We sell 1/10 radio-controlled cars as kits, and club beginners ask us for a dirt buggy that pulls itself out of a slide. We need a front-wheel-drive electric buggy chassis with its running gear and radio installation, ready to take one of our body shells.

1. Volume: 20,000 kits a year. Factory cost: 60 euros at most, with motor and radio set.
2. Width: 250 mm at most (class rule). Wheelbase: 240 to 300 mm, which our shells can be cut to suit. The shell is held by 1.2 mm body clips.
3. Mass: 1.3 kg at most, without battery pack and shell.
4. Battery: the 7.2 V stick pack, 135 x 47 x 25 mm, 320 g, changed without tools.
5. Motor: the standard 540, can 36 x 50 mm, 3.175 mm shaft, two M3 holes 25 mm apart round a 13 mm boss. It gives 80 W at 22 A and runs free at 16,000 rpm.
6. Gearing: 25 to 40 km/h at the motor's free speed.
7. Radio: our boxed two-channel set, with a receiver and two servos of 40 x 20 x 36 mm (holes on 48 x 10 mm, 0.3 N m, 45 degrees each way). The driver needs part and full speed, ahead and in reverse.
8. Grip: at least half the weight on the front wheels, with the pack in.
9. Rough ground: at least 20 mm under the floor when standing with the pack in, and 20 mm of travel at every wheel.
10. Knocks: flat landings from 0.3 m, and a push of 100 N on the middle of the front end.
11. Steering: at least 25 degrees each way at each front wheel.
12. Use: sand, grit and wet grass, 0 to 40 °C. No finger may reach a running gear mesh.
13. A car that is stalled with the throttle held must shut itself off before anything burns.
14. Repair: suspension arms and bumper come off with hand tools, without opening the gears.

## Design

## What the brief asks in numbers

With the pack in, the car weighs 1.16 + 0.32 = 1.48 kg, or 14.5 N. Three cases size most pieces:

- **Landing.** A 0.3 m drop stopped in 23 mm of wheel travel means 14.5 x 323/23 = 204 N on average. I take twice that as the peak. With 58 % on the front, that is about 120 N at a front wheel and 85 N at a rear one.
- **Drive.** 80 W at about 8,000 rpm is 0.1 N m. Through 8:1 it pushes with 0.8/0.0425 = 19 N at the tyres, more than the 8.4 N resting on them. Grip sets the pull, so weight belongs at the front.
- **Front push.** 100 N, 32.5 mm above the ground.

## Main choices

| Question | Chosen | Rejected, and why |
|---|---|---|
| Motor | crosswise behind the front axle | lengthwise: needs a right-angle drive; ahead of the axle: takes every crash |
| Pack | crosswise | lengthwise: 135 of the 139 mm between motor and rear arms |
| Frame | narrow tub with a radio deck above | one plate: pack, servos, receiver and controller side by side need a wide floor that catches ruts |
| Front axle | bevel differential | solid axle: at full lock the outer wheel travels a third further than the inner |
| Speed control | switch and resistors, worked by the second servo | electronic: adds cost, while the boxed servo is already paid for |

## Getting the motor clear of the gearbox

Two stages would give the ratio, but the motor must stand behind the gearbox's rear wall, 32.5 mm behind the axle. That needs a spur gear of about 50 mm, which reaches down to the floor. A middle stage of 20:22 teeth carries the motor back instead, and the spur stays at 36 mm.

The reduction is 60/17 x 22/20 x 35/17 = 8.0. At 16,000 rpm the 85 mm tyres run at 2,000 rpm, or 32 km/h. The motor slides 1 mm each way in its plate to set the mesh. The last stage and the differential run in grease inside the gearbox; the outer wheels run under a clear cover.

## Driving a wheel that steers and bounces

At bump and full lock the outer joint bends about 33 degrees. Each drive shaft has a ball and cross pin at both ends, running in slotted cups. The slots also take up the change in length, which universal joints would need a sliding spline for. At 0.4 N m a side, the 3 mm shaft sees 16 x 400/(π x 27) = 75 MPa.

## Steering from behind the pack

Gearbox and motor fill the front, so the servo lies behind the pack. A drag link runs under pack and motor to one of two cranks, joined by a flat link. The servo's 300 N mm on a 14.5 mm arm, through crank arms of 16 and 18 mm, gives 18 N at that link. A sprung saver protects the servo's gears.

The knuckle arms trail the axle and give the wheels different angles. With the inner wheel at its 29 degree stop, true rolling asks 22 degrees of the outer one. That gives up lock for less scrub, but the brief asks 25 degrees of both wheels. Before release the tie rods' balls must move, and the outer wheel's own stop, now at 25 degrees, must open a little, until that wheel turns past 25 degrees through the whole wheel travel, though the tyres will then scrub more in tight turns. Still to be checked are the balls' room beside rims and front arms, and that the servo reaches full lock within its 45 degrees. The model doesn't have these changes yet.

## Suspension for a 0.3 m landing

The drop brings 4.4 J, and the four springs store only about 0.55 J. Oil-filled shocks are therefore needed, and tyres, stops and floor take a share. The strokes are 15 mm front and 16 mm rear, which give about 23 and 24 mm at the arms' tips. A front shock carries 120 x 63/37.4 = 200 N.

The front has a lower arm and an upper link; the rear has two wishbones and a toe link. The front hinge pins draw out forwards once the bumper and its tongue are off, which takes two screws.

The tongue is unfilled nylon, so that it bends rather than breaks. Under 100 N its weakest section, at the screws, sees 100 x 8.75/(41 x 2.5²/6) = about 20 MPa.

## Speed control and a stalled car

Two sprung brass studs turn over four contacts: off, through a resistor, then direct, with the poles crossed the other way. The servo's 45 degrees turn the rotor 49, and pegs stop it at 52. Each stud is pressed with 2.5 N. Even at a friction coefficient of 1 that takes 2 x 2.5 x 13 = 65 N mm of the servo's 300.

Stalled at part speed, 7.2 V across 0.3 ohm is at most 24 A. That is just under the 25 A fuse, yet up to 170 W in a 20 W resistor. The fuse alone can't protect it, so the resistor has a 150 °C cut-out and stands beside the tub. That is hot enough to burn a hand reaching for the pack, so a pierced cover closes in the resistor and its steel bracket, over a slotted shelf of the chassis that lies 2.5 mm above the floor's underside. The slots are 5 mm wide, which lets the air through but no finger. The cover stands about 3 mm off the hot metal and touches it only at its foot, under the bracket's two screws. The bracket's neck comes out under that foot, so its 1.2 mm edges and the two screw heads stay bare, in a gap of about 11 mm between the cover and the steering servo. The stall test must be run with the cover on, and show how hot both get; neither the cover nor that bare steel may burn a finger. If the steel does, the cover's foot must reach over it. The receiver has its own 2 A fuse. Stalled at full speed, only the 25 A fuse cuts the motor off; its melting time at the stall current must be shown to be shorter than the motor can stand.

## Materials and processes at 20,000 a year

| Pieces | Material | Process, and what it asks |
|---|---|---|
| Chassis, deck, gearbox halves, towers, body mount, suspension arms, hub carriers, cranks, resistor cover | PA6-GF30 | injection moulded; even walls, draft, slides for cross holes |
| Bumper, tongue, rear hubs, rims, ball ends, shock eyes, spring collars and seats, counter gear, throttle arm and horn, brace collars | PA6 | injection moulded; ball sockets strip off |
| Spur gear, differential case and lid, pistons | acetal | injection moulded; gates clear of the teeth |
| Controller base, rotor | PBT-GF30 | moulded, the base round its contacts |
| Gear cover; side guards | polycarbonate; ABS | moulded, one pull |
| Knuckles, bevel gears | zinc | die-cast; knuckles reamed and tapped |
| Brace, motor plate, motor guard, centre link | aluminium 5052-H32 | blanked, the guard also bent and the link tapped; webs at least one thickness |
| Shock bodies, shock caps, seal caps | aluminium 6061-T6 | turned |
| Cups, axles, pins, gear post, shoulder screws | 23MnB4 steel | headed from wire; running journals hardened and ground |
| Drive shafts | 42CrMo4 steel | forged, hardened, balls ground |
| Pinion, layshaft | C45 steel | turned, hobbed |
| Contacts; studs | brass | blanked; headed |
| Shock rods; springs; resistor bracket | stainless steel; spring or stainless steel; galvanised steel | headed; coiled; blanked and bent |
| Tyres; grease cap; diaphragms | natural rubber; NBR; silicone | pressed, stripped off the core |

Bought: motor, radio set, resistor, sintered bushes, ball studs, O-rings, rods, fuses, plugs, clips, screws and releasable ties for the pack.

Where the resistor's shelf lies on the lug that carries the bracket, the chassis is 2.5 + 2 = 4.5 mm thick. That spot must be cored to an even wall before the mould is cut; the model doesn't have this yet.

## Order of assembly

1. Shocks, differential and wheels, each on its own.
2. Gearbox round the differential and layshaft; then motor plate, outer gears, motor and brace.
3. Resistor, its cover (with the leads drawn out through the top slots), steering, gearbox, front arms and tower onto the tub; then deck and rear tower.
4. Drive shafts, knuckles, rear arms, hubs, links and shocks.
5. Gear cover, bumper, throttle servo, controller and receiver; neutral is set by sliding the throttle rod in its clamp.
6. Wheels.

## Check against the brief

| Need | Verdict |
|---|---|
| 1 Cost | not costed, which must be done before release; the resistor control, sheet parts and moulded frame serve it |
| 2 Width, wheelbase, clips | met: 238.5 of 250 mm, 270 within 240 to 300; both posts are cross-holed 1.5 mm |
| 3 Mass | met: 1.16 of 1.3 kg |
| 4 Pack | met: bay 48 x 25.5 mm for 47 x 25, open at the sides, with releasable ties |
| 5 Motor | met: plate pierced 13.2 mm, with M3 slots 25 mm apart |
| 6 Gearing | met: 32 km/h, of 25 to 40 |
| 7 Radio, speeds | met: two speeds each way |
| 8 Front weight | estimated at 58 %; to be weighed |
| 9 Clearance, travel | clearance not shown: 22.5 mm at full droop leaves 2.5 for sag, and the rear gives 1 mm per 0.1 N at a wheel; the sag must be worked out and the preload set to suit. Travel met: 23 mm front, 24 mm rear, of 20 |
| 10 Landing, push | landing **missed at the front tower** by the sum below, then to be tested; push met: about 20 MPa in the tongue, which yields at about 40 when moist |
| 11 Lock | **missed at the outer wheel**: 29 degrees inner, about 22 to 24.5 outer |
| 12 Grit, fingers | grit, wet and 0 to 40 °C to be tested; the receiver stands open and may need a splash cover; every mesh is enclosed |
| 13 Stall | to be tested |
| 14 Repair | met: arms come off by pins and clips, the bumper by two screws |

Weak spots:

- The front tower would break in a flat landing: 200 N acting 12 mm beside its horns' 6 x 4 mm roots gives 200 x 12/(4 x 6²/6) = 100 MPa, and 11 mm ahead of them about 75 more. Moist PA6-GF30 breaks at about 110, so the horns must be thickened before a drop tests them.
- At full bump the floor just reaches flat ground.
- The resistor's shelf reaches 64 mm out on one side, only 2.5 mm higher than the tub's underside, and can catch in ruts that the tub clears.
- Spring preload barely carries the car, so it should stand near full droop. One collar less per shock gives sag but drops the floor below 20 mm.
- The outer drive pins keep only about 1 mm at each end in their slots at the worst angle.
- Each inner drive cup runs in a single 4 mm bush. Its 0.05 mm of play tilts the cup 0.7 degrees, or 0.1 mm at the bevel gear, against 0.3 mm of backlash.

design.py (build123d, millimetres) builds the pieces and their assembly, and ends with product, the parts list, where each made piece names the folder of its shop programs. Part 1 of 4:

FILE: design.py
"""Front-wheel-drive 1/10 electric buggy: rolling chassis with radio gear, standing at full droop.

The front axle lies over the origin and +y is the rear. Of each pair, copy 1 is at +x.
"""
from itertools import product as pairings
from math import acos, atan2, cos, degrees, dist, hypot, pi, radians, sin, tan

from build123d import *


# ---- Sizes ----
DRAFT = 1
PILOT, CLEAR, PIN_HOLE, TAP_M3, TAP_M2 = 2.3, 3.2, 3.2, 2.5, 1.6  # for 2.9 tapping screws, M3 screws, 3 mm pins, M3 and M2 threads
PIVOT_HOLE, SUNK_HEAD = 4.15, 5.6  # for a 4 mm shoulder; a countersunk head of M3 or 2.9
SIDES = (1, -1)

# Wheels
WHEELBASE, TRACK = 270, 204
TYRE_R, TREAD_R, TYRE_W, TYRE_WALL, SPIKES = 42.5, 39, 34.5, 2.2, 24
SPIKE_ROWS = ((4.5, 3), (12.7, 9))  # off the seam, lean
RIM_R, FLANGE_R, BEAD_Z = 27, 29, 15.4
AXLE_Z = TYRE_R
HUB_X = 88  # kingpin axis, and the centre of the outer drive joint
BUSH = (5, 10, 4)  # sintered bush of model size 1050: bore, outside, length
BUSH_SEAT, JOURNAL, CROSS_HOLE = 9.97, 4.95, 2.05  # in nylon, each bush also lies trapped against a shoulder
KNUCKLE_BUSH, BUSH_FLANGE, SPUR_BUSH = (5, 8, 4), (10, 1), (6, 9, 4)  # likewise; the knuckle's have a flange: across, thick
HUB_BORE, PIN_SLOT, SPOT_FACE = 5.1, 2.2, 0.6  # of what a cross pin drives; depth of a seat for a head or nut
HUB_BUSHES, DRIVE_PIN_AT, NUT_AT, AXLE_END = (5, 10), 15.3, 21.5, 27.5  # outward from HUB_X

# Frame
FLOOR_Z, FLOOR_TOP, WALL_TOP, TUB_X = 22.5, 25, 32, 23.5
DECK_Z, DECK_TOP, POST_HOLLOW = 64.5, 67, 56
BAY, BAY_Z, BAY_TOP = (93, 141), 33, 58.5  # takes a 7.2 V stick pack, 135 x 47 x 25, crosswise between the tub's walls and two ribs of the deck
POSTS = [(s * x, y) for x, y in ((17, 88), (15.3, 222), (15.3, 240), (11.5, 281)) for s in SIDES]
BUMPER_Y, BUMPER_X, BUMPER_TOP, BUMPER_BOLT = -47.5, 73, 39, (16, 32.5)
TONGUE_END, TONGUE_WALL, LAP_X, LAP_END, LAP_TOP = -12, 3.2, 14, -8.5, 27.5  # the chassis laps over the bumper's tongue, under the gearbox
BRACE_Y, BRACE_T, BRACE_SCREW = -28, 2, (8.5, 35.5)

# Gearbox; places are (y, z)
BOX_X, BOX_WALL, BOX_TOP, BOX_REAR, PLATE_X, PLATE_T, PLATE_SPIGOT = 11.5, 1.8, 62.5, 32.5, -19.5, 2, 9
FINE, COARSE = 0.6, 0.8  # modules
PINION_N, SPUR_N, STEP_N, COUNTER_N, LAY_N, DIFF_N = 17, 60, 20, 22, 17, 35  # 8.0 : 1
SIDE_N, PLANET_N, BEVEL_BACK = 14, 10, {"side": 5.9, "planet": 8.6}  # module 1
BACKLASH = 0.1  # of the module, off each wheel
LAY_ANGLE, SPUR_ANGLE, MOTOR_ANGLE = 22, 20, -15


def polar(r, angle, centre=(0, 0)):
    return centre[0] + r * cos(radians(angle)), centre[1] + r * sin(radians(angle))


DIFF = (0, AXLE_Z)
LAY = polar(COARSE * (DIFF_N + LAY_N) / 2, LAY_ANGLE, DIFF)
SPUR = polar(COARSE * (COUNTER_N + STEP_N) / 2, SPUR_ANGLE, LAY)
MOTOR = polar(FINE * (SPUR_N + PINION_N) / 2, MOTOR_ANGLE, SPUR)
MOTOR_PITCH = 25  # 540 face: two M3 round a 13 boss
MOTOR_HOLES = [(MOTOR[0], MOTOR[1] + s * MOTOR_PITCH / 2) for s in SIDES]
PLATE_FACE = PLATE_X - PLATE_T
PLATE_BOLTS, NOSE_BOLT, NUT_SEAT, BAR_SCREW, COVER_PEG = [(7.8, 59.5), (29, 42)], (-19.5, 44.5), 6.8, (81.5, 68), polar(15.1, 0, MOTOR)
FOOT_X, TONGUE_SCREW, FOOT_SCREW = 8.2, (-17, 13), (14, 9.5)  # countersunk from below: y, length
BOX_PEGS, GREASE_Y, GREASE_HOLE = [(28.5, 58.5), (-24.5, 31)], 22, 6.5
PEG_HOLE, PEG_DEPTH, PEG_FLOAT = 2.6, 7, 0.4  # the nose's peg floats this far each way, along the line of the two
LEDGE_Y, GUARD_NOTCH = (23.5, 28.5), (12.3, 16.2, 61.2)  # takes the motor guard's tip: x of its cheeks, z of its floor
BOX_BUSH, LAY_BUSH = BOX_X - BOX_WALL, 14  # inner faces of the bushes
LAY_PIN, LAY_CLIP, POST_CLIP, CLIP_GROOVE = 23, 25.9, 15.55, 0.75  # cross pin and groove from the middle; clip hole from the plate; width for a DIN 6799 4 clip
LID_Z, LID_T, LID_SCREW = 6.1, 1.6, 10.4  # differential
CUP_X, CUP_D, CUP_BORE, CUP_SLOT = 22, 9.4, 6.2, 2.2  # inner drive joint
CUP_MOUTH, CUP_FLOOR, CUP_BACK, CUP_CLIP, FLAT, FLAT_END = 3.3, 4, 6.6, 12.4, 1.3, 16  # along the drive cup, from the ball's centre
STUB_D, STUB_MOUTH, AXLE_FLOOR, SLOT_FLOOR, FLARE_START = 11.4, 5.4, 3.2, 3.6, 1.7  # outer drive joint, which bends 33 degrees at bump and lock
DRIVE_SHAFT, DRIVE_BALL, DIFF_HUB = HUB_X - CUP_X, 6, 8.7

# Suspension; places are (x, z)
STUD_H, LINK_STUD, TALL_STUD, STUD_THREAD, STUD_BOSS, BALL_D, BALL_W, BALL_END, EAR = 5, 6, 7.5, 6, 6.2, 5.8, 4.2, 16, 7
ROD_IN, ROD_THREAD, ROD_CORE = 7.5, 8.2, 10  # depths in a ball end
FRONT_PIN, CARRIER_PIN, FRONT_ARM_Y, FORK = (18, 29), (81, 29), (-27.7, 11.7), 6.3
PIN_LUG = 12  # behind the front arm
LINK_IN, LINK_OUT = (27, 59.3), (78.5, 61.7)
KING_Z, CARRIER_BACK, CARRIER_WEB, SHOULDER, SHOULDER_THREAD = 10, -11, 4.5, 3.3, 4
REAR_PIN, REAR_BALL, REAR_ARM_Y, REAR_FORK = (24, 34), (85, 28.5), (-56, 6), 2.3
UPPER_PIN, UPPER_Y, HUB_BAR_X, HUB_BAR_Y = (21.5, 65.5), (-59, -13), 79, 16
TOE_IN, TOE_OUT = (14.2, 290.5, 51.2), (HUB_BAR_X, WHEELBASE + HUB_BAR_Y, 49.5)
PIN_GRIPS, END_PLAY = {"Hinge pin": 46, "Carrier pin": 23.4, "Rear pin": 62}, 0.3
FRONT_TOWER_Y, TOWER_SCREW, REAR_TOWER_Y, TOWER_T, MOUNT_Z = -7, (16, 55.5), 275.5, 4, 95
SHELF_TOP, MOUNT_PEG, PEG_H, CLIP_Z, CLIP_HOLE = 66.2, -22, 6, 3, 1.5  # body pegs, cross-holed for 1.2 mm body clips
FRONT_ARM = CARRIER_PIN[0] - FRONT_PIN[0]
REAR_ARM, REAR_ARM_ANGLE = dist(REAR_PIN, REAR_BALL), degrees(atan2(REAR_PIN[1] - REAR_BALL[1], REAR_BALL[0] - REAR_PIN[0]))
UPPER_ARM = HUB_BAR_X - UPPER_PIN[0] - BALL_END

# Shocks
SHOCKS = {"Front": dict(y=-18, top=(24.5, 83), foot=(64.5, 29), stroke=15, collars=1, wire=1.2, coils=8, preload=6),
          "Rear": dict(y=265.5, top=(11, 103), foot=(67, 41), stroke=16, collars=2, wire=1.0, coils=11, preload=12.5)}
EYE_R, CAP_TOP, CAP_LIP, CAP_END, CAP_D, CAP_THREAD, CAP_PITCH = 4, 5, 6, 13, 15, 13, 0.75
BODY_TOP, BODY_D, BORE, SEAL_D, SEAL_L, NOSE, GUIDE = 8.2, 12, 10, 5.5, 3.6, 0.9, 1.2
NOSE_THREAD, NOSE_PITCH, NOSE_L, NOSE_TIP, SEAL_CAP_D, SEAL_CAP_L = 8, 0.5, 4, 0.9, 10, 4
ROD_HEAD, ROD_KEY = 1, 1.5  # a key holds the piston rod by its head while the ball end is screwed on
COLLAR, SPRING_D, SEAT_FLOOR, SEAT_DROP, PISTON, BOLT_GRIP, SPIGOT, WASHER_T = 4.5, 15.5, 1.1, 5, 2, 16.7, 5, 0.5
for shock in SHOCKS.values():
    shock["length"] = dist(shock["top"], shock["foot"])
    shock["seat"] = shock["length"] - BALL_END - SEAT_FLOOR
    shock["nose"] = shock["seat"] - shock["stroke"]
    shock["floor"] = shock["nose"] - NOSE - SEAL_L - GUIDE
    shock["piston"] = shock["floor"] - 0.7 - PISTON
    shock["rod"] = shock["length"] - BALL_END + ROD_IN - shock["piston"]
    shock["spring_top"] = CAP_END + COLLAR * shock["collars"]
    shock["spring"] = shock["seat"] + SEAT_DROP - shock["spring_top"]

# Steering; places are (x, y)
CRANK, CRANK_ARM, CRANK_SIDE, CRANK_Z, CRANK_T, LINK_T = (16, 42), 18, 16, 29.6, 3, 2
KNUCKLE_ARM = 3.6
TIE_IN, TIE_OUT = (36.5, 17, CRANK_Z + LINK_STUD), (80, 21, AXLE_Z - KNUCKLE_ARM / 2 - TALL_STUD)  # at these heights the toe keeps within 1.2 degrees over the stroke
STEER_SERVO, SAVER_ARM, SAVER_Z, ARM_T = (10, 167, 43.3), 14.5, 8.2, 2.2  # top of its case at the shaft
SERVO_EAR, SERVO_HOLES = 9.4, [(u, v) for u in (-14, 34) for v in (-5, 5)]  # standard servo: holes on 48 x 10
DRAG_LINK = (CRANK[0] - CRANK_SIDE, CRANK[1], CRANK_Z + (SHOULDER - CRANK_T - BALL_W) / 2), (STEER_SERVO[0] + SAVER_Z - BALL_W / 2, STEER_SERVO[1], STEER_SERVO[2] - SAVER_ARM)
INNER_LOCK, OUTER_LOCK, STEER_RANGE = 29, 25, (-32.8, 34.8)  # a knuckle's lugs meet its carrier; the servo's angles when the inner wheel's does

# Speed controller and radio
THROTTLE_SERVO, HORN_Z, HORN_TOP, HORN_ARM, ARM_TIP, THROTTLE_T = (0, 221, 82.4), 3, 3.5, 15.5, (-35, -10.5), 2.5
HORN_SPIGOT, SPIGOT_TOP, ARM_WASHER = 3.8, THROTTLE_T + 0.2, (5, 2.2, 0.3)  # the throttle arm swivels on the horn's spigot, under a washer
PUSHROD_D, PUSHROD_L, PUSHROD_ANGLE, PUSHROD_OFF, CLAMP_Z = 2, 60, 22, 3, THROTTLE_T + 0.3  # it lies beside the clamp screw, whose head stays clear of the arm's face
CONTROLLER, CONTACT_Z, CONTACT_T, CONTACT_COVER, STUD_R, ROTOR_R, ROTOR_Z, ROTOR_BALL = (0, 152), 73, 0.8, 1, 13, 19, 5.5, (-14.5, 0, 5)
WIPER_D, WIPER_HEAD, WIPER_GUIDE, ROTOR_HUB, STOP_PEG = 5.6, 2.2, 4.2, 0.3, 2.4
WIPER_SPRING = dict(wire=0.4, outer=5.4, coils=2.5, spring=ROTOR_Z - WIPER_HEAD, preload=3.5)  # 2.5 N on each stud
STEP_GAP_AT, RELIEF_D, RELIEF_DEPTH = 58, 3, 0.3  # the base is sunk in the gap between a step contact and its long one: angle, across, deep
BASE_SCREWS = [(s * 17.5, -16.5) for s in SIDES]
ROTOR_THROW, THROTTLE_RANGE = 52, (-47.5, 47.5)  # the rotor's stops lie just beyond the servo's throw of 45 degrees; the servo's angles there, ahead and reverse
SWITCH, SWITCH_SCREW, SWITCH_TRAVEL = (34, 197), 7, 2.9
PLUG, BULLET, FUSE, SPARE_LEAD = (29, 153, 42), (50, 162, 54), (16, 191, 50), (-13, 200)
RECEIVER_Y, STRAP_X, WING_X, WING_Y, GUARD_TONGUE = 112, 33, 41, (99, 128), 12
GUARD_SCREW, BAR_TOP, GUARD_BEND, GUARD_TAIL, GUARD_T = (16, 81.2), 71.5, 24, 33, 1.5
BRACKET, BRACKET_T, BRACKET_SCREWS, RESISTOR_BOLTS = (-57, 174.5), 1.2, [(27, -10), (27, 10)], [(7, -22.5), (7, 22.5)]
CAGE_X, CAGE_Y, CAGE_FOOT, CAGE_TOP, CAGE_T, CAGE_SLOTS = (-7, 19.5), 31.5, -4.8, 34, 1.2, range(-24, 25, 8)  # the resistor's cover, measured from its bracket


# ---- Features, added to the open BuildPart ----
def plan(z=0):
    return Plane.XY.offset(z)


def side(x=0):
    return Plane.YZ.offset(x)


def front(y=0):
    """Sketches in x and z; its normal points forward."""
    return Plane.XZ.offset(-y)


def rect(u0, u1, v0, v1, r=0):
    return [(u0, v0, r), (u1, v0, r), (u1, v1, r), (u0, v1, r)]


def mirrored(half):
    """A whole outline from its half at +u."""
    return half + [(-p[0], *p[1:]) for p in reversed(half) if p[0]]


def outline(points):
    """A face through (u, v) points; a third number rounds that corner."""
    face = Face(Wire.make_polygon([p[:2] for p in points]))
    for u, v, r in [p for p in points if p[2:] and p[2]]:
        face = face.fillet_2d(r, [min(face.vertices(), key=lambda corner: dist((corner.X, corner.Y), (u, v)))])
    return face


def pad(plane, shape, *heights, draft=DRAFT, mode=Mode.ADD):
    """Extrudes an outline to each height, narrowing by the draft."""
    face, solids = outline(shape) if isinstance(shape, list) else shape, []
    for height in heights:
        solid = Solid.extrude(face, (0, 0, height))
        if draft:
            walls = [f for f in solid.faces() if abs(f.normal_at().Z) < 0.5]
            solid = solid.draft(walls, Plane((0, 0, 0), z_dir=(0, 0, height)), draft)
        solids.append(plane * solid)
    add(solids, mode=mode)


def pocket(plane, shape, *depths, draft=DRAFT):
    pad(plane, shape, *depths, draft=draft, mode=Mode.SUBTRACT)


def boss(plane, at, d, *heights, draft=DRAFT, mode=Mode.ADD):
    """A round boss at a point, or at each of a list."""
    solids = []
    for point, height in pairings(at if isinstance(at, list) else [at], heights):
        base = Plane(plane.from_local_coords(point), z_dir=plane.z_dir * height)
        tip = d / 2 - abs(height) * tan(radians(draft))
        solids.append(Solid.make_cone(d / 2, tip, abs(height), base) if draft else Solid.make_cylinder(d / 2, abs(height), base))
    add(solids, mode=mode)


def bore(plane, at, d, *depths, draft=0):
    boss(plane, at, d, *depths, draft=draft, mode=Mode.SUBTRACT)


def countersink(plane, at, way=1):
    bore(plane, at, SUNK_HEAD, way * 0.3)
    bore(plane.offset(way * 0.3), at, SUNK_HEAD, way * (SUNK_HEAD - 3) / 2, draft=45)


def pair(u, v):
    return [(u, v), (-u, v)]


def turned(profile, mode=Mode.ADD):
    """Revolves an (r, z) outline about z."""
    revolve(Plane.XZ * outline(profile), Axis.Z, mode=mode)


def stepped(z, *steps):
    """The (r, z) outline of a shaft from z on; each step is (diameter, end)."""
    points = [(0, z)]
    for d, end in steps:
        points += [(d / 2, points[-1][1]), (d / 2, end)]
    return points + [(0, points[-1][1])]


def hexagon(across, at=(0, 0)):
    return [polar(across / 2 / cos(pi / 6), a, at) for a in range(0, 360, 60)]


def flange(a, b, angle, t, points):
    """Bends sheet up along the edge a to b at a radius of t, and returns the flange's plane: u along the edge, -v outward."""
    edge = Plane((*a, 0), x_dir=Vector(b) - Vector(a), z_dir=(0, 0, 1))
    axis = Axis(edge.from_local_coords((0, 0, 2 * t if angle > 0 else -t)), edge.x_dir * -angle)
    revolve(edge * (Plane.XZ * outline(rect(0, dist(a, b), 0, t))), axis, abs(angle))
    leg = Plane(Location(axis.position) * Location((0, 0, 0), axis.direction, abs(angle)) * Location(-axis.position) * edge.location)
    pad(leg, points, t, draft=0)
    return leg


def flank(module, teeth, backlash):
    """(radius, half angle in degrees) of a 20 degree involute tooth at root, pitch circle and tip."""
    pitch, involute = module * teeth / 2, lambda a: tan(a) - a
    base = pitch * cos(radians(20))
    half = (pi * module - 2 * backlash) / 4 / pitch + involute(radians(20))
    return [(r, degrees(half - involute(acos(min(base / r, 1))))) for r in (pitch - 1.25 * module, max(base, pitch - module), pitch, pitch + module)]


def toothed(teeth, points):
    """A wheel's face from one flank, with a tooth on +x."""
    up, down = ([polar(r, s * half) for r, half in points] for s in (-1, 1))
    tooth = [Edge.make_line(*up[:2]), Edge.make_three_point_arc(*up[1:]), Edge.make_line(up[3], down[3]), Edge.make_three_point_arc(*down[:0:-1]),
             Edge.make_line(down[1], down[0]), Edge.make_line(down[0], polar(points[0][0], 360 / teeth - points[0][1]))]
    return Face(Wire([edge.rotate(Axis.Z, 360 * k / teeth) for k in range(teeth) for edge in tooth]))


def gear(module, teeth, z0, z1):
    pad(plan(z0), toothed(teeth, flank(module, teeth, BACKLASH * module)), z1 - z0, draft=0)


def bevel(teeth, mate, back):
    """A straight bevel gear of module 1: its apex is the origin, its back lies at z = back."""
    cone, angle = hypot(teeth, mate) / 2, atan2(teeth, mate)
    virtual = teeth / cos(angle)
    rises = [(r - virtual / 2, half * virtual / teeth) for r, half in flank(1, virtual, 1.5 * BACKLASH)]
    section = toothed(teeth, [(back * tan(angle + atan2(rise, cone)), half) for rise, half in rises])
    loft([Pos(0, 0, back * k) * section.scale(k) for k in (0.3, 1)], ruled=True)
    tip_r, tip_z = teeth / 2 + cos(angle), mate / 2 - sin(angle)
    turned([(0, 0.7 * mate / 2), (0.7 * teeth / 2, 0.7 * mate / 2), (0.72 * tip_r, 0.66 * tip_z), (tip_r - 0.2, tip_z - 0.4), (tip_r - 0.15, back), (0, back)], Mode.INTERSECT)


def socket(plane):
    """The seat that snaps over a 5.8 ball, in a ring 3 thick."""
    add(plane * Solid.make_sphere(BALL_D / 2 + 0.05), mode=Mode.SUBTRACT)
    bore(plane, (0, 0), 5.46, 2, -2)


# ---- Frame ----
REAR_LUGS = (WHEELBASE + REAR_ARM_Y[0] + 8.3, WHEELBASE + REAR_ARM_Y[1] - 12.5)
UPPER_LUGS = (WHEELBASE + UPPER_Y[0] + 7.3, WHEELBASE + UPPER_Y[1] - 13.3)
SERVO_BOLTS = [(STEER_SERVO[1] + u, STEER_SERVO[2] + v) for u, v in SERVO_HOLES]

def make_chassis():
    seats, ears = [(BRACKET[0] + u, BRACKET[1] + v) for u, v in BRACKET_SCREWS], STEER_SERVO[0] - SERVO_EAR
    floor = plan(FLOOR_TOP)
    with BuildPart() as part:
        pad(plan(FLOOR_Z), mirrored([(TUB_X, TONGUE_END), (TUB_X, 206, 4), (28, 220, 2), (28, 229, 2), (21, 234, 3), (21, 252, 3),
                                    (28, 257, 2), (28, 266, 2), (18, 274, 3), (18, 288, 5)]), FLOOR_TOP - FLOOR_Z)
        pad(plan(FLOOR_Z), [(22, 53), (36, 54.5, 3.4), (36, 61.5, 3.4), (22, 63)], FLOOR_TOP - FLOOR_Z)  # aerial lug
        bore(floor, (32.5, 58), 2.5, -3)
        pad(plan(FLOOR_Z), [(-22, BRACKET[1] - 18), (-34, BRACKET[1] - 14, 3), (-34, BRACKET[1] + 14, 3), (-22, BRACKET[1] + 18)], FLOOR_TOP - FLOOR_Z)  # carries the resistor
        x, y = BRACKET[0] + CAGE_X[0], BRACKET[1]
        pad(floor, [(-22, y - 20), (-36, y - CAGE_Y, 3), (x, y - CAGE_Y, 3), (x, y + CAGE_Y, 3), (-36, y + CAGE_Y, 3), (-22, y + 20)], 2)  # slotted shelf under the resistor's cover
        for v in CAGE_SLOTS:
            pocket(plan(FLOOR_Z), rect(-61, -38, y + v - 2.5, y + v + 2.5), 6)
        pad(floor, rect(-LAP_X, LAP_X, BRACE_Y + 0.4, LAP_END, 1), LAP_TOP - FLOOR_TOP)
        for s in SIDES:
            pad(floor, rect(s * 20.8, s * (TUB_X - 0.1), 53, 204), WALL_TOP - FLOOR_TOP)
            pad(plan(WALL_TOP), rect(s * 21, s * (TUB_X - 0.3), *BAY), BAY_Z - WALL_TOP)
            for y in REAR_LUGS:
                pad(floor, rect(s * 18, s * 27.7, y, y + 4.2, 1), 12.5)
        for (x, y, z), right, behind in zip(DRAG_LINK, (7.5, 4), (26, 11)):  # room for the drag link's ends
            pocket(floor, rect(x - 4.5, x + right, y - 13, y + behind, 2), -1)
        for y, z in SERVO_BOLTS[1::2]:  # the steering servo's posts
            pad(floor, rect(ears - 3.6, ears, y - 3.5, y + 3.5, 1), z + 4 - FLOOR_TOP, draft=0.6)
            pad(floor, rect(ears - 10, ears - 1, y - 1, y + 1), 6)
        boss(floor, pair(*CRANK), 10, CRANK_Z - FLOOR_TOP)  # steering posts with nut pockets
        for at in pair(*CRANK):
            pocket(plan(FLOOR_Z), hexagon(5.8, at), CRANK_Z - 1.5 - FLOOR_Z)
        boss(floor, seats, 6.5, WALL_TOP - FLOOR_TOP)
        boss(floor, POSTS, 9, DECK_Z - FLOOR_TOP, draft=1.3)  # hollow deck posts
        bore(plan(FLOOR_Z), POSTS, 5.4, POST_HOLLOW - FLOOR_Z, draft=1.3)
        bore(plan(FLOOR_Z), POSTS + seats, PILOT, DECK_Z)
        bore(plan(FLOOR_Z), pair(*CRANK) + pair(FOOT_X, TONGUE_SCREW[0]) + pair(FOOT_X, FOOT_SCREW[0]), CLEAR, 8)
        countersink(plan(FLOOR_Z), pair(FOOT_X, FOOT_SCREW[0]))
        bore(front(REAR_LUGS[0] - 1), pair(*REAR_PIN), PIN_HOLE, -50)
        bore(side(ears + 1), SERVO_BOLTS, CLEAR, -5)
    return part.part


def make_bumper_tongue():
    # Tough nylon, which bends in a crash; it comes off to let the hinge pins out
    back, top = BUMPER_Y + TONGUE_WALL, BUMPER_TOP - 1
    with BuildPart() as part:
        pad(plan(FLOOR_Z), mirrored([(28.5, BUMPER_Y), (29.5, -24, 6), (TUB_X, TONGUE_END - 0.1)]), FLOOR_TOP - FLOOR_Z)
        pad(plan(FLOOR_TOP), rect(-27.5, 27.5, BUMPER_Y + 0.05, back), top - FLOOR_TOP, draft=0.6)
        fillet(part.edges().group_by(Axis.Z)[-1].filter_by(Axis.Y), 6)
        pad(side(), [(back - 0.5, FLOOR_TOP), (back + 1.5, FLOOR_TOP), (back - 0.5, FLOOR_TOP + 2)], 27, -27, draft=0)
        bore(front(BUMPER_Y), pair(*BUMPER_BOLT), CLEAR, -TONGUE_WALL)
        bore(plan(FLOOR_Z), pair(FOOT_X, TONGUE_SCREW[0]), CLEAR, 3)
        countersink(plan(FLOOR_Z), pair(FOOT_X, TONGUE_SCREW[0]))
    return part.part

def make_deck():
    half = [(21.5, 86), (22, WING_Y[0], 4), (WING_X, WING_Y[0], 4), (WING_X, WING_Y[1], 4), (21, WING_Y[1], 4), (21, 186), (20, 206), (17.5, 207.5),
            (17.5, 218.3), (19.5, 218.3), (19.5, 249.7), (17.5, 249.7), (17.5, 294.5, 3)]
    (x, y, z), seats = THROTTLE_SERVO, [(u, CONTROLLER[1] + v) for u, v in BASE_SCREWS]
    with BuildPart() as part:
        pad(plan(DECK_Z), [(PLATE_X, 86), (PLATE_X, 78), (21, 78)] + mirrored(half), DECK_TOP - DECK_Z)
        pad(plan(DECK_Z), [(18, 182), (24, 187, 3), (40, 187, 4), (40, 207.5, 4), (17, 207.5)], DECK_TOP - DECK_Z)  # slotted side wing
        pocket(plan(DECK_Z), rect(SWITCH[0] - 1.6, SWITCH[0] + 1.6, SWITCH[1] - SWITCH_SCREW - 1.5, SWITCH[1] + SWITCH_SCREW + 1.5, 1.5), 3, draft=-DRAFT)
        pad(plan(DECK_TOP), rect(PLATE_X + 0.1, 20, 78.2, 84.7, 1), BAR_TOP - DECK_TOP)  # bar behind the motor
        pocket(plan(DECK_Z), rect(-9.5, 12, 80, 83, 1), 4.8)
        boss(plan(DECK_Z), GUARD_SCREW, 5.6, -1.4)
        for s in SIDES:  # the straps draw the pack against these
            pad(plan(DECK_Z), rect(s * 26.4, s * 28.2, WING_Y[0] + 2, WING_Y[1] - 2, 0.6), BAY_TOP - DECK_Z)
        for s, lug in pairings(SIDES, UPPER_LUGS):
            pad(plan(DECK_Z), rect(s * 19.2, s * 24.8, lug, lug + 6), 4.2, -2.2)
        boss(plan(DECK_TOP), [(v, y + u) for u, v in SERVO_HOLES], 6.6, z - SERVO_EAR - DECK_TOP)
        pocket(plan(DECK_Z), rect(-10.4, 10.4, y - 10.4, y + 30.4, 1), 3, draft=-DRAFT)
        pocket(plan(DECK_Z), rect(-2, 2, y - 13, y - 9, 0.8), 9, draft=-DRAFT)  # lets the servo's lead through
        boss(plan(DECK_Z), pair(*TOE_IN[:2]), STUD_BOSS + 0.2, TOE_IN[2] + STUD_H - DECK_Z)
        boss(plan(DECK_Z), seats, 6, -4.5)
        bore(plan(DECK_Z), pair(*TOE_IN[:2]), TAP_M3, -9)
        bore(plan(DECK_Z), POSTS + [SPARE_LEAD], CLEAR, 3)
        bore(plan(z), seats + [GUARD_SCREW] + [(v, y + u) for u, v in SERVO_HOLES], PILOT, -25)
        bore(side(PLATE_X), BAR_SCREW, PILOT, 8.5)
        bore(front(UPPER_LUGS[0] - 1), pair(*UPPER_PIN), PIN_HOLE, -34)
    return part.part


def make_bumper():
    with BuildPart() as part:
        pad(front(), mirrored([(65, FLOOR_Z, 3), (BUMPER_X, 31, 2), (BUMPER_X - 1, BUMPER_TOP, 3)]), 2.8)
        pad(front(-2.8), rect(4 - BUMPER_X, BUMPER_X - 4, BUMPER_TOP - 3.2, BUMPER_TOP - 0.1, 1), 2.7)
        pocket(side(), [(-3, FLOOR_Z + 3), (-3, FLOOR_Z - 0.2), (-1.3, FLOOR_Z - 0.2)], BUMPER_X, -BUMPER_X, draft=0)
        for s in SIDES:
            bore(front(), (s * BUMPER_BOLT[0], BUMPER_BOLT[1]), CLEAR, 3)
    return part.part


BRACE_OUTLINE = mirrored([(23, FLOOR_TOP + 0.2, 3.5), (22, 34, 4), (12, 39.5, 1), (11.5, 42, 1), (8, 42, 1), (7, 40, 1)])
BRACE_HOLES = [((s * x, z), CLEAR) for x, z in (FRONT_PIN, BRACE_SCREW) for s in SIDES]


def blank(points, holes, t):
    with BuildPart() as part:
        pad(plan(), points, t, draft=0)
        for at, d in holes:
            bore(plan(), at, d, t)
    return part.part


def make_brace():
    return blank(BRACE_OUTLINE, BRACE_HOLES, BRACE_T)


def ring(outside, inside, height, draft=0):
    with BuildPart() as part:
        boss(plan(), (0, 0), outside, height, draft=draft)
        bore(plan(), (0, 0), inside, height)
    return part.part


def make_brace_collar():
    return ring(6.5, CLEAR, 3, draft=5)


def shock_boss(plane, at):
    """From the bolt's head to its washer: boss, spacer and the spigot that the shock's eye turns on."""
    boss(plane.offset(3), at, 8.5, 4.5, -3)
    boss(plane.offset(7.5), at, 7, BOLT_GRIP - 12.9)
    boss(plane.offset(BOLT_GRIP - 5.4), at, SPIGOT, 5.4, draft=0)
    bore(plane.offset(BOLT_GRIP), at, CLEAR, -BOLT_GRIP, draft=-0.6)


def bolt_head_y(shock):
    return shock["y"] - 2.7 + BOLT_GRIP


def make_front_tower():
    shock, mid = SHOCKS["Front"], front(FRONT_TOWER_Y)
    (x, z), ledge, under = shock["top"], LINK_IN[1] - STUD_H, LINK_IN[1] - STUD_H - STUD_BOSS
    with BuildPart() as part:
        pad(mid, mirrored([(BOX_X + 0.3, BOX_TOP + 0.3, 1), (BOX_X + 0.3, 51, 2), (22, under + 0.2, 2), (30, under + 0.2), (30, ledge - 0.2), (23, 60, 4), (22.5, 68, 6),
                           (x + 3.5, z - 1), (x - 3, z + 1), (15.5, 66, 5)]), TOWER_T / 2, -TOWER_T / 2)
        pad(mid, rect(-18.5, 18.5, BOX_TOP + 0.5, SHELF_TOP, 1), 6, -10)
        boss(plan(SHELF_TOP - 0.2), (0, FRONT_TOWER_Y), 5, PEG_H + 0.2, draft=4)
        bore(mid, (0, SHELF_TOP + CLIP_Z), CLIP_HOLE, 3, -3)
        for s in SIDES:
            shock_boss(front(bolt_head_y(shock)), (s * x, z))
            pad(mid, rect(s * (LINK_IN[0] - 3.3), s * (LINK_IN[0] + 3.3), under, ledge + 0.1, 1), -10.3)
            bore(plan(ledge + 1), (s * LINK_IN[0], 0), TAP_M3, -8)
            bore(mid, (s * TOWER_SCREW[0], TOWER_SCREW[1]), CLEAR, 3, -3)
            bore(mid.offset(TOWER_T / 2 - SPOT_FACE), (s * TOWER_SCREW[0], TOWER_SCREW[1]), 5.8, 1)
    return part.part


def make_rear_tower():
    shock, mid = SHOCKS["Rear"], front(REAR_TOWER_Y)
    x, z = shock["top"]
    with BuildPart() as part:
        pad(mid, mirrored([(8.3, DECK_TOP + 1), (8.3, z - 6, 2), (x + 1, z - 2), (x + 1, z + 3)]), TOWER_T / 2, -TOWER_T / 2)
        pad(mid, rect(-15.5, 15.5, DECK_TOP, DECK_TOP + 2.7), 2.5, -9, draft=0.6)
        pad(mid, rect(-x, x, z + 0.9, z + 3.2), 3.2, -3.8)  # top bar
        pad(mid, rect(-1.2, 1.2, DECK_TOP + 1, MOUNT_Z - 6), -7)
        bore(mid, (0, MOUNT_Z), CLEAR, 3, -3)
        bore(mid.offset(SPOT_FACE - TOWER_T / 2), (0, MOUNT_Z), 5.8, -1)
        for s in SIDES:
            shock_boss(front(bolt_head_y(shock)), (s * x, z))
        for at in POSTS[-2:]:
            bore(plan(DECK_TOP), at, CLEAR, 3)
    return part.part


def make_body_mount():
    with BuildPart() as part:
        pad(plan(), mirrored([(2.4, 0), (2.2, -20, 1), (10, -20, 1), (10, -24, 1)]), 2, -2)
        boss(front(), (0, 0), 6, 8)
        boss(plan(2), (0, MOUNT_PEG), 3.8, PEG_H, draft=1.5)
        bore(front(MOUNT_PEG), (0, 2 + CLIP_Z), CLIP_HOLE, 2, -2)
        bore(front(), (0, 0), PILOT, 7)
    return part.part


# ---- Gearbox ----
BOX_OUTLINE = [(BRACE_Y, LAP_TOP), (LAP_END + 0.2, LAP_TOP), (LAP_END + 0.2, FLOOR_TOP), (18, FLOOR_TOP), (18.5, 38, 2), (BOX_REAR, 38, 3.5), (BOX_REAR, BOX_TOP, 4), (-15, BOX_TOP, 12), (BRACE_Y, 44, 8)]


def guard_notch(mode):
    # Keeps the motor guard from turning on its screw, and bears its tip under a knock
    pad(front(LEDGE_Y[1]), rect(*GUARD_NOTCH, BOX_TOP + 1), LEDGE_Y[1] - BRACE_Y, draft=-0.6, mode=mode)


def gearbox_half(s, lay_bush):
    # Hollow toward the seam at x = 0
    with BuildPart() as part:
        shell = outline(BOX_OUTLINE)
        pad(side(), shell, s * BOX_X, draft=0.6)
        pocket(side(), Face(shell.outer_wire().offset_2d(-BOX_WALL)), s * BOX_BUSH, draft=0.6)
        wall = side(s * (BOX_X - 0.2))
        for at, bush in ((DIFF, BOX_BUSH), (LAY, lay_bush)):
            end = bush + BUSH[2] + 1.5
            boss(wall, at, 14, s * (end - BOX_X + 0.2))
            if bush == LAY_BUSH:  # this spigot centres the motor plate
                boss(side(PLATE_X), at, PLATE_SPIGOT, 0.2 - PLATE_T, draft=0)
            bore(side(), at, BUSH_SEAT, s * (bush + BUSH[2]))
            bore(side(), at, 6.5, s * (end + PLATE_T))
        for at in PLATE_BOLTS + [NOSE_BOLT]:
            boss(side(s * BOX_BUSH), at, 6, -s * BOX_BUSH, draft=0.6)
            if s < 0 and at != NOSE_BOLT:
                boss(wall, at, 5.8, PLATE_X + BOX_X - 0.2)
            bore(side(), at, CLEAR, s * 20, draft=-0.6)
            if s > 0:
                bore(side(BOX_X - SPOT_FACE), at, NUT_SEAT, 1)
        boss(side(s * BOX_BUSH), BOX_PEGS, 5.4, -s * BOX_BUSH, draft=0.6)  # two tapered pegs line the halves up
        if s > 0:
            boss(side(), BOX_PEGS, 2.5, -2.5, draft=2)
        else:
            bore(side(), BOX_PEGS[0], PEG_HOLE, -PEG_DEPTH)
            rear, nose = map(Vector, BOX_PEGS)
            with BuildSketch(side()):
                SlotCenterPoint(nose, nose + (rear - nose).normalized() * PEG_FLOAT, PEG_HOLE)
            extrude(amount=-PEG_DEPTH, mode=Mode.SUBTRACT)
        for (y, length), foot in ((TONGUE_SCREW, LAP_TOP), (FOOT_SCREW, FLOOR_TOP)):
            pad(side(s * BOX_BUSH), rect(y - 2.8, y + 2.8, foot + 1, FLOOR_Z + length + 1.5), -s * 4.3)
            bore(plan(FLOOR_Z), (s * FOOT_X, y), PILOT, length + 0.7)
        x, z = BRACE_SCREW
        pad(side(s * BOX_BUSH), rect(BRACE_Y + 1, BRACE_Y + 9.5, z - 2.9, z + 2.6), -s * 4)
        bore(front(BRACE_Y), (s * x, z), PILOT, -8.5)
        x, z = TOWER_SCREW
        y = FRONT_TOWER_Y + TOWER_T / 2
        pad(wall, rect(y, y + 6.5, z - 3.1, z + 3.1, 1), s * 8, draft=0.6)
        bore(front(y - 1), (s * x, z), PILOT, -8)
        x, z = FRONT_PIN
        pad(wall, rect(PIN_LUG, PIN_LUG + 4, z - 3.5, z + 3.5, 1), s * 10.2, draft=0.6)
        bore(front(PIN_LUG - 1), (s * x, z), PIN_HOLE, -6)
        if s > 0:
            pocket(side(), rect(GREASE_Y - GREASE_HOLE / 2, GREASE_Y + GREASE_HOLE / 2, BOX_TOP - BOX_WALL - 0.3, BOX_TOP + 1), GREASE_HOLE)
            pad(wall, rect(*LEDGE_Y, BOX_TOP - 3.2, BOX_TOP - 0.15, 0.5), 6.5, draft=0.6)
            guard_notch(Mode.SUBTRACT)
            y, z = PLATE_BOLTS[1]
            pocket(side(BOX_X - SPOT_FACE), rect(y, BOX_REAR + 1, z - 5, z + NUT_SEAT / 2), 1, draft=0)  # the rear nut's seat runs out at the corner
    return part.part


def make_gearbox_right():
    return gearbox_half(1, BOX_BUSH)


def make_gearbox_left():
    return gearbox_half(-1, LAY_BUSH)


def make_grease_cap():
    # A rubber plug over the layshaft's wheel
    neck = GREASE_HOLE / 2
    with BuildPart() as part:
        pad(plan(), [(-1.5, -5.5, 0.6), (9.5, -5.5, 5.4), (9.5, 5.5, 5.4), (-1.5, 5.5, 0.6)], 1.3, draft=10)
        pad(plan(), rect(0, GREASE_HOLE, -neck, neck, 0.5), -BOX_WALL - 1, draft=0)
        pad(plan(-BOX_WALL - 0.1), rect(-0.3, GREASE_HOLE + 0.3, -neck - 0.3, neck + 0.3, 0.8), -0.9, draft=18)
    return part.part


PLATE_OUTLINE = [(3.8, 65, 3), (15, 65, 3), (23, 77.5, 14), (47, 77.5, 14), (55, 72, 6), (85.5, 72, 3), (85.5, 63, 3), (76, 60, 4), (76, 32, 17), (51, 32, 8),
                 (45, 35.6, 6), (27, 35.6, 6), (7, 39.5, 8), (7, 53, 3), (3.8, 56, 3)]
PLATE_HOLES = [(at, CLEAR) for at in PLATE_BOLTS + [BAR_SCREW]] + [(LAY, PLATE_SPIGOT + 0.15), (SPUR, 4.1), (COVER_PEG, 2.5)]
PLATE_SLOTS = [(MOTOR, 13.2)] + [(at, CLEAR) for at in MOTOR_HOLES]
MESH_TRAVEL = 1  # the motor slides this far each way, to set the backlash


def make_motor_plate():
    with BuildPart() as part:
        add(blank(PLATE_OUTLINE, PLATE_HOLES, PLATE_T))
        with BuildSketch():
            for at, d in PLATE_SLOTS:
                with Locations(at):
                    SlotCenterToCenter(2 * MESH_TRAVEL, d)
        extrude(amount=PLATE_T, mode=Mode.SUBTRACT)
    return part.part


COVER_LOBES, COVER_WALL = [(LAY, 23.4, 9), (SPUR, 41.4, 14.8), (MOTOR, 35, 14.8)], 1.2


def make_gear_cover():
    # Round lobes over the wheels, with a flat face
    with BuildPart() as part:
        for at, d, depth in COVER_LOBES:
            boss(plan(), at, d, -depth, draft=2)
        fillet(part.edges().filter_by(GeomType.CIRCLE).group_by(Axis.Z)[0], 1.8)
        for at, d, depth in COVER_LOBES:
            bore(plan(), at, d - 2 * COVER_WALL, COVER_WALL - depth, draft=2)
        boss(plan(COVER_WALL - depth), COVER_PEG, 3.4, depth - COVER_WALL)  # its peg keeps the cover from turning
        boss(plan(), COVER_PEG, 2.2, PLATE_T - 0.3)
        bore(plan(), SPUR, 3.4, -20)
    return part.part


GUARD_TIP, GUARD_W = [(0, 0), (-10, 0), (-10, -2), (-8.5, -2), (-8.5, -24.5), (-5, -24.5), (-5, -21.5)], 10
GUARD_LEG = [(0, 0), (GUARD_W, 0), (GUARD_W - 1, -GUARD_TAIL - 4.5, 4), (1, -GUARD_TAIL - 4.5, 4)]
GUARD_LIP, GUARD_LIP_AT = rect(0, 17.5, 0, -1.6), ((-8.5, -4), (-8.5, -21.5))


def make_motor_guard():
    with BuildPart() as part:
        pad(plan(), GUARD_TIP, GUARD_T, draft=0)
        leg = flange((0, 0), (-GUARD_W, 0), -GUARD_BEND, GUARD_T, GUARD_LEG)
        bore(leg, (GUARD_W / 2, -GUARD_TAIL), CLEAR, GUARD_T)
        flange(*GUARD_LIP_AT, 90, GUARD_T, GUARD_LIP)
    return part.part


PINION_BORE, PINION_HUB, PINION_FACE, SET_SCREW_AT = 3.2, 8.5, 5.5, -2.8

def make_pinion():
    # Its set screw bears on the flat of the 3.175 motor shaft
    with BuildPart() as part:
        gear(FINE, PINION_N, 0, PINION_FACE)
        boss(plan(), (0, 0), PINION_HUB, -5.5, draft=0)
        bore(plan(), (0, 0), PINION_BORE, 6, -6)
        bore(side(), (0, SET_SCREW_AT), 3, 5)
    return part.part


STEP_TOP, SPUR_TOP, SPUR_SEAT, SPUR_PROUD, DIFF_FACE = 7.5, 11.6, SPUR_BUSH[1] - 0.08, 0.2, 3.5
SPUR_BUSHES = (-SPUR_PROUD, SPUR_TOP + SPUR_PROUD - SPUR_BUSH[2])


def make_spur_gear():
    # Compound wheel, which runs on the gear post in two bushes that stand proud of its faces
    with BuildPart() as part:
        gear(COARSE, STEP_N, 0, STEP_TOP)
        gear(FINE, SPUR_N, STEP_TOP, SPUR_TOP)
        turned([(6.4, 12), (6.5, 9.5), (15, 9.5), (15.1, 12)], Mode.SUBTRACT)
        bore(plan(), (0, 0), 7, SPUR_TOP)
        for z in SPUR_BUSHES:
            bore(plan(z), (0, 0), SPUR_SEAT, SPUR_BUSH[2])
    return part.part


POST_JOURNAL, POST_HEX, POST_COLLAR = SPUR_BUSH[0] - 0.05, 8, (12.3, 13.5)
POST_PROFILE = stepped(-6.5, (4, 0), (POST_JOURNAL, POST_COLLAR[0]), (9.3, POST_COLLAR[1]), (3.2, 19))


def make_gear_post():
    with BuildPart() as part:
        turned(POST_PROFILE)
        pad(plan(-7), hexagon(POST_HEX), 27, draft=0, mode=Mode.INTERSECT)
        bore(side(), (0, POST_CLIP), 1.2, 2, -2)
    return part.part


def make_counter_gear():
    # Driven by the layshaft's cross pin, which lies in its slot
    with BuildPart() as part:
        gear(COARSE, COUNTER_N, 0, 6.3)
        bore(plan(6.3), (0, 0), 11.5, -2.6)
        bore(plan(), (0, 0), HUB_BORE, 5)
        pocket(plan(), rect(-5.2, 5.2, -PIN_SLOT / 2, PIN_SLOT / 2), 2, draft=0)
    return part.part


LAY_FACE = 4.5
LAY_PROFILE = stepped(-15.2, (JOURNAL, 0.2 - BOX_BUSH), (7, LAY_BUSH - 0.2), (JOURNAL, LAY_CLIP), (4, LAY_CLIP + CLIP_GROOVE), (JOURNAL, 28))


def make_layshaft():
    # Its pinion is cut on the shaft
    with BuildPart() as part:
        turned(LAY_PROFILE)
        gear(COARSE, LAY_N, -LAY_FACE, LAY_FACE)
        bore(side(), (0, LAY_PIN), CROSS_HOLE, 3, -3)
    return part.part


def make_diff_case():
    # Ring gear and cage for two side gears and two planets
    with BuildPart() as part:
        gear(COARSE, DIFF_N, -DIFF_FACE, DIFF_FACE)
        boss(plan(), (0, 0), 25.2, LID_Z, -LID_Z - LID_T, draft=2)
        boss(plan(-LID_Z - LID_T), (0, 0), 9, LID_Z + LID_T - DIFF_HUB)
        boss(plan(-LID_Z - LID_T), (0, LID_SCREW), 3, LID_Z + LID_T - DIFF_HUB)  # pad for the gate, clear of the cup's clip
        pocket(plan(LID_Z), rect(-8.9, 8.9, -8.2, 8.2, 3.2), -2 * LID_Z, draft=0.6)
        pocket(plan(LID_Z), rect(-11.2, 11.2, -1.6, 1.6), -LID_Z - 1.55, draft=0.6)  # seats of the cross shaft
        bore(plan(), (0, 0), 5.15, -10)
        for s in SIDES:
            bore(plan(LID_Z), (0, s * LID_SCREW), 1.85, -9, draft=0.6)
    return part.part


def make_diff_lid():
    with BuildPart() as part:
        boss(plan(), (0, 0), 24.8, LID_T)
        boss(plan(LID_T), (0, 0), 9, DIFF_HUB - LID_Z - LID_T)
        bore(plan(), (0, 0), 5.15, 4)
        for s in SIDES:
            pad(plan(), rect(s * 9.2, s * 11, -1.4, 1.4), 1.55 - LID_Z)  # these hold the cross shaft down
            bore(plan(), (0, s * LID_SCREW), 2.4, 2)
            bore(plan(LID_T - SPOT_FACE), (0, s * LID_SCREW), 4.5, 1)
    return part.part


def make_side_gear():
    # Its D-bore takes the flat of a drive cup
    with BuildPart() as part:
        bevel(SIDE_N, PLANET_N, BEVEL_BACK["side"])
        boss(plan(4), (0, 0), 7.4, -2.2, draft=2)
        with BuildSketch():
            Circle(HUB_BORE / 2)
            split(bisect_by=Plane.YZ.offset(FLAT + 0.05), keep=Keep.BOTTOM)
        extrude(amount=7, mode=Mode.SUBTRACT)
    return part.part

def make_planet_gear():
    with BuildPart() as part:
        bevel(PLANET_N, SIDE_N, BEVEL_BACK["planet"])
        bore(plan(), (0, 0), 3.2, 10)
    return part.part


def cup_bore(floor, mouth, flare):
    return [(0, floor), (CUP_BORE / 2, floor), (CUP_BORE / 2, -FLARE_START), (flare, -mouth)]


CUP_HOLLOW, STUB_HOLLOW = cup_bore(CUP_FLOOR, CUP_MOUTH, 4.3), cup_bore(AXLE_FLOOR, STUB_MOUTH, STUB_D / 2 - 0.2)


def cup(hollow, floor):
    """Bore, flared mouth and slot for the ball and pin of a drive shaft."""
    mouth = hollow[-1][1]
    turned(hollow + [(0, mouth)], Mode.SUBTRACT)
    pocket(plan(mouth), rect(-6, 6, -CUP_SLOT / 2, CUP_SLOT / 2), floor - mouth, draft=0)


CUP_PROFILE = stepped(-CUP_MOUTH, (CUP_D, CUP_BACK), (JOURNAL, CUP_CLIP), (4, CUP_CLIP + CLIP_GROOVE), (JOURNAL, CUP_X - 1.8))


def make_drive_cup():
    # An E-clip inside the gearbox keeps it in its bush
    with BuildPart() as part:
        turned(CUP_PROFILE)
        cup(CUP_HOLLOW, CUP_FLOOR)
        pocket(plan(FLAT_END), rect(FLAT, 3, -3, 3), 5, draft=0)
    return part.part


SHAFT_PIN_HOLE = 1.98


def make_drive_shaft(stock=0):
    # It floats between its two cups; a hardened pin, pressed through each ball, runs in their slots
    with BuildPart() as part:
        boss(plan(), (0, 0), 3, DRIVE_SHAFT, draft=0)
        with Locations((0, 0, 0), (0, 0, DRIVE_SHAFT)):
            Sphere(DRIVE_BALL / 2 + stock)
        if not stock:
            bore(side(), [(0, 0), (0, DRIVE_SHAFT)], SHAFT_PIN_HOLE, 4, -4)
    return part.part


AXLE_STEPS = ((JOURNAL, NUT_AT - 2), (4, AXLE_END))
STUB_PROFILE = stepped(-STUB_MOUTH, (STUB_D, HUB_BUSHES[0] - 0.1), *AXLE_STEPS)
REAR_AXLE_PROFILE = stepped(HUB_BUSHES[0] - 1.6, (8, HUB_BUSHES[0] - 0.1), *AXLE_STEPS)


def make_stub_axle():
    with BuildPart() as part:
        turned(STUB_PROFILE)
        cup(STUB_HOLLOW, SLOT_FLOOR)
        bore(side(), (0, DRIVE_PIN_AT), CROSS_HOLE, 3, -3)
    return part.part


def make_rear_axle():
    with BuildPart() as part:
        turned(REAR_AXLE_PROFILE)
        bore(side(), (0, DRIVE_PIN_AT), CROSS_HOLE, 3, -3)
    return part.part


# ---- Wheels: z points outward from the wheel's middle ----
WHEEL_OUT = TRACK / 2 - HUB_X


def make_rim():
    web, hub, edge = NUT_AT - WHEEL_OUT, DRIVE_PIN_AT - WHEEL_OUT - 0.9, BEAD_Z + 1.5
    with BuildPart() as part:
        turned([(2.1, web), (RIM_R - 1.9, web, 1), (RIM_R - 1.5, edge), (FLANGE_R, edge), (FLANGE_R, BEAD_Z), (RIM_R, BEAD_Z), (RIM_R, -BEAD_Z), (FLANGE_R, -BEAD_Z),
                (FLANGE_R, -edge), (RIM_R - 1.3, -edge), (RIM_R - 1.9, web - 2.8, 1), (6.3, web - 2.8, 1), (6.2, hub), (HUB_BORE / 2, hub), (HUB_BORE / 2, web - 1.7), (2.1, web - 1.7)])
        pocket(plan(hub), rect(-5.2, 5.2, -PIN_SLOT / 2, PIN_SLOT / 2), 1.9, draft=0)  # takes the drive pin
    return part.part


def make_tyre():
    bead, half = RIM_R + 0.05, TYRE_W / 2
    outer = [(bead, BEAD_Z), (FLANGE_R + 0.3, BEAD_Z), (FLANGE_R + 1.5, half, 1.5), (TREAD_R - 1.7, half - 0.2, 1.3), (TREAD_R - 0.4, 8.6, 12), (TREAD_R, 0.4), (TREAD_R + 0.3, 0.3)]
    inner = [(TREAD_R - TYRE_WALL, 0.4), (TREAD_R - TYRE_WALL - 0.4, 9), (TREAD_R - TYRE_WALL - 1.5, half - TYRE_WALL - 0.2, 1), (FLANGE_R + 2.5, half - TYRE_WALL), (FLANGE_R, BEAD_Z - 2.5), (bead, BEAD_Z - 2.5)]
    across = lambda points: [(p[0], -p[1], *p[2:]) for p in reversed(points)]
    with BuildPart() as spike:
        turned([(0, -5), (3, -5), (3, -3.1), (2, -2.7), (1.2, 0), (0, 0)])
    with BuildPart() as part:
        turned(outer + across(outer) + across(inner) + inner)
        add([Rot(0, 0, 360 * (k + (s < 0) / 2) / SPIKES) * Pos(TYRE_R - 0.1 - (lean > 5), 0, s * z) * Rot(0, 90 - s * lean, 0) * spike.part
             for k in range(SPIKES) for s in SIDES for z, lean in SPIKE_ROWS])
    return part.part


# ---- Suspension ----
def ear(x, y0, y1):
    boss(front(y0), (x, 0), EAR, y0 - y1, draft=0)
    bore(front(y0 - 0.5), (x, 0), PIN_HOLE, y0 - y1 - 1)


FRONT_FOOT = (SHOCKS["Front"]["foot"][0] - FRONT_PIN[0], SHOCKS["Front"]["y"] + STUD_H)


def make_front_arm():
    (y0, y1), tip, stud = FRONT_ARM_Y, FRONT_ARM, FRONT_FOOT
    with BuildPart() as part:
        pad(plan(), [(0, y0 + 0.3), (4, y0 + 0.3), (29, -16, 20), (41, stud[1], 5), (52, stud[1]), (tip, 0.3 - y1), (tip, -FORK - 0.5), (51.5, -FORK - 0.5, 1), (51.5, FORK + 0.5, 1),
                     (tip, FORK + 0.5), (tip, y1 - 0.8), (0, y1 - 0.3), (0, 3.3), (5, 3.3, 1), (5, -19.3, 1), (0, -19.3)], 2.8, -2.8)
        pocket(plan(), [(9, -9.5, 2), (30, -9.5, 1), (9, 2, 2)], 3, -3, draft=-DRAFT)
        bore(plan(), (52.5, y1 + 7.9), 19, 3, -3, draft=-DRAFT)  # clears the tie rod at lock
        for s in SIDES:
            pocket(plan(s * 2.8), [(4.5, 5.5, 1), (11, 4.5, 2), (37, -9.5, 1), (42.5, -9.5, 1), (42.5, -5, 1), (48.5, -5, 1), (48.5, 8.5, 1), (4.5, 8.5, 1)], -s * 1.7)
            pocket(plan(s * 2.8), [(7.5, -23, 1), (30, -12.3, 0.3), (7.5, -12.3, 1)], -s * 1.7)
        for x, a, b in ((0, y0, -19), (0, 3, y1), (tip, -y1, -FORK - 0.2), (tip, FORK + 0.2, y1)):
            ear(x, a, b)
        boss(front(stud[1]), (stud[0], 0), STUD_BOSS, -7.6, draft=0)
        bore(front(stud[1]), (stud[0], 0), TAP_M3, -STUD_THREAD - 0.7)
    return part.part


def carrier_window(mode):
    """The drive shaft passes here."""
    pad(side(CARRIER_BACK + 1), rect(-3.4, 3.4, -7.3, 5.4, 1.5), -20, draft=-DRAFT, mode=mode)


def make_hub_carrier():
    """Its origin lies on the kingpin axis, at the axle's height."""
    lug, pin, stud, back = KING_Z + 0.15, (CARRIER_PIN[0] - HUB_X, CARRIER_PIN[1] - AXLE_Z), LINK_OUT[0] - HUB_X, CARRIER_BACK - CARRIER_WEB
    seat = LINK_OUT[1] - STUD_H - AXLE_Z
    with BuildPart() as part:
        pad(front(), [(back, -lug - 3, 1.5), (5, -lug - 3), (5, -lug), (CARRIER_BACK, -lug), (CARRIER_BACK, lug), (5, lug), (5, lug + 3), (-13, lug + 3, 1), (back, lug, 1.5)],
            FORK - 0.1, 0.1 - FORK, draft=0.6)
        pad(plan(-14), [(-16, -FORK), (-11, -FORK), (4.2, -4.3, 4), (4.2, 4.3, 4), (-11, FORK), (-16, FORK)], 28, draft=0, mode=Mode.INTERSECT)
        boss(plan(seat), (stud, 0), STUD_BOSS, -STUD_THREAD - 0.6, draft=0)
        boss(front(), pin, 6.7, FORK, -FORK, draft=0.6)
        carrier_window(Mode.SUBTRACT)
        bore(front(), pin, PIN_HOLE, FORK, -FORK)
        bore(plan(), (0, 0), PIVOT_HOLE, 14, -14)
        bore(plan(seat), (stud, 0), TAP_M3, -7)
    return part.part


KNUCKLE_D, KNUCKLE_SEAT, LUG_R = 15, KNUCKLE_BUSH[1] - 0.03, 1.3
KNUCKLE_ENDS, KNUCKLE_STEP = (-4, HUB_BUSHES[1] + BUSH[2] - BUSH_FLANGE[1]), HUB_BUSHES[0] + BUSH_FLANGE[1]
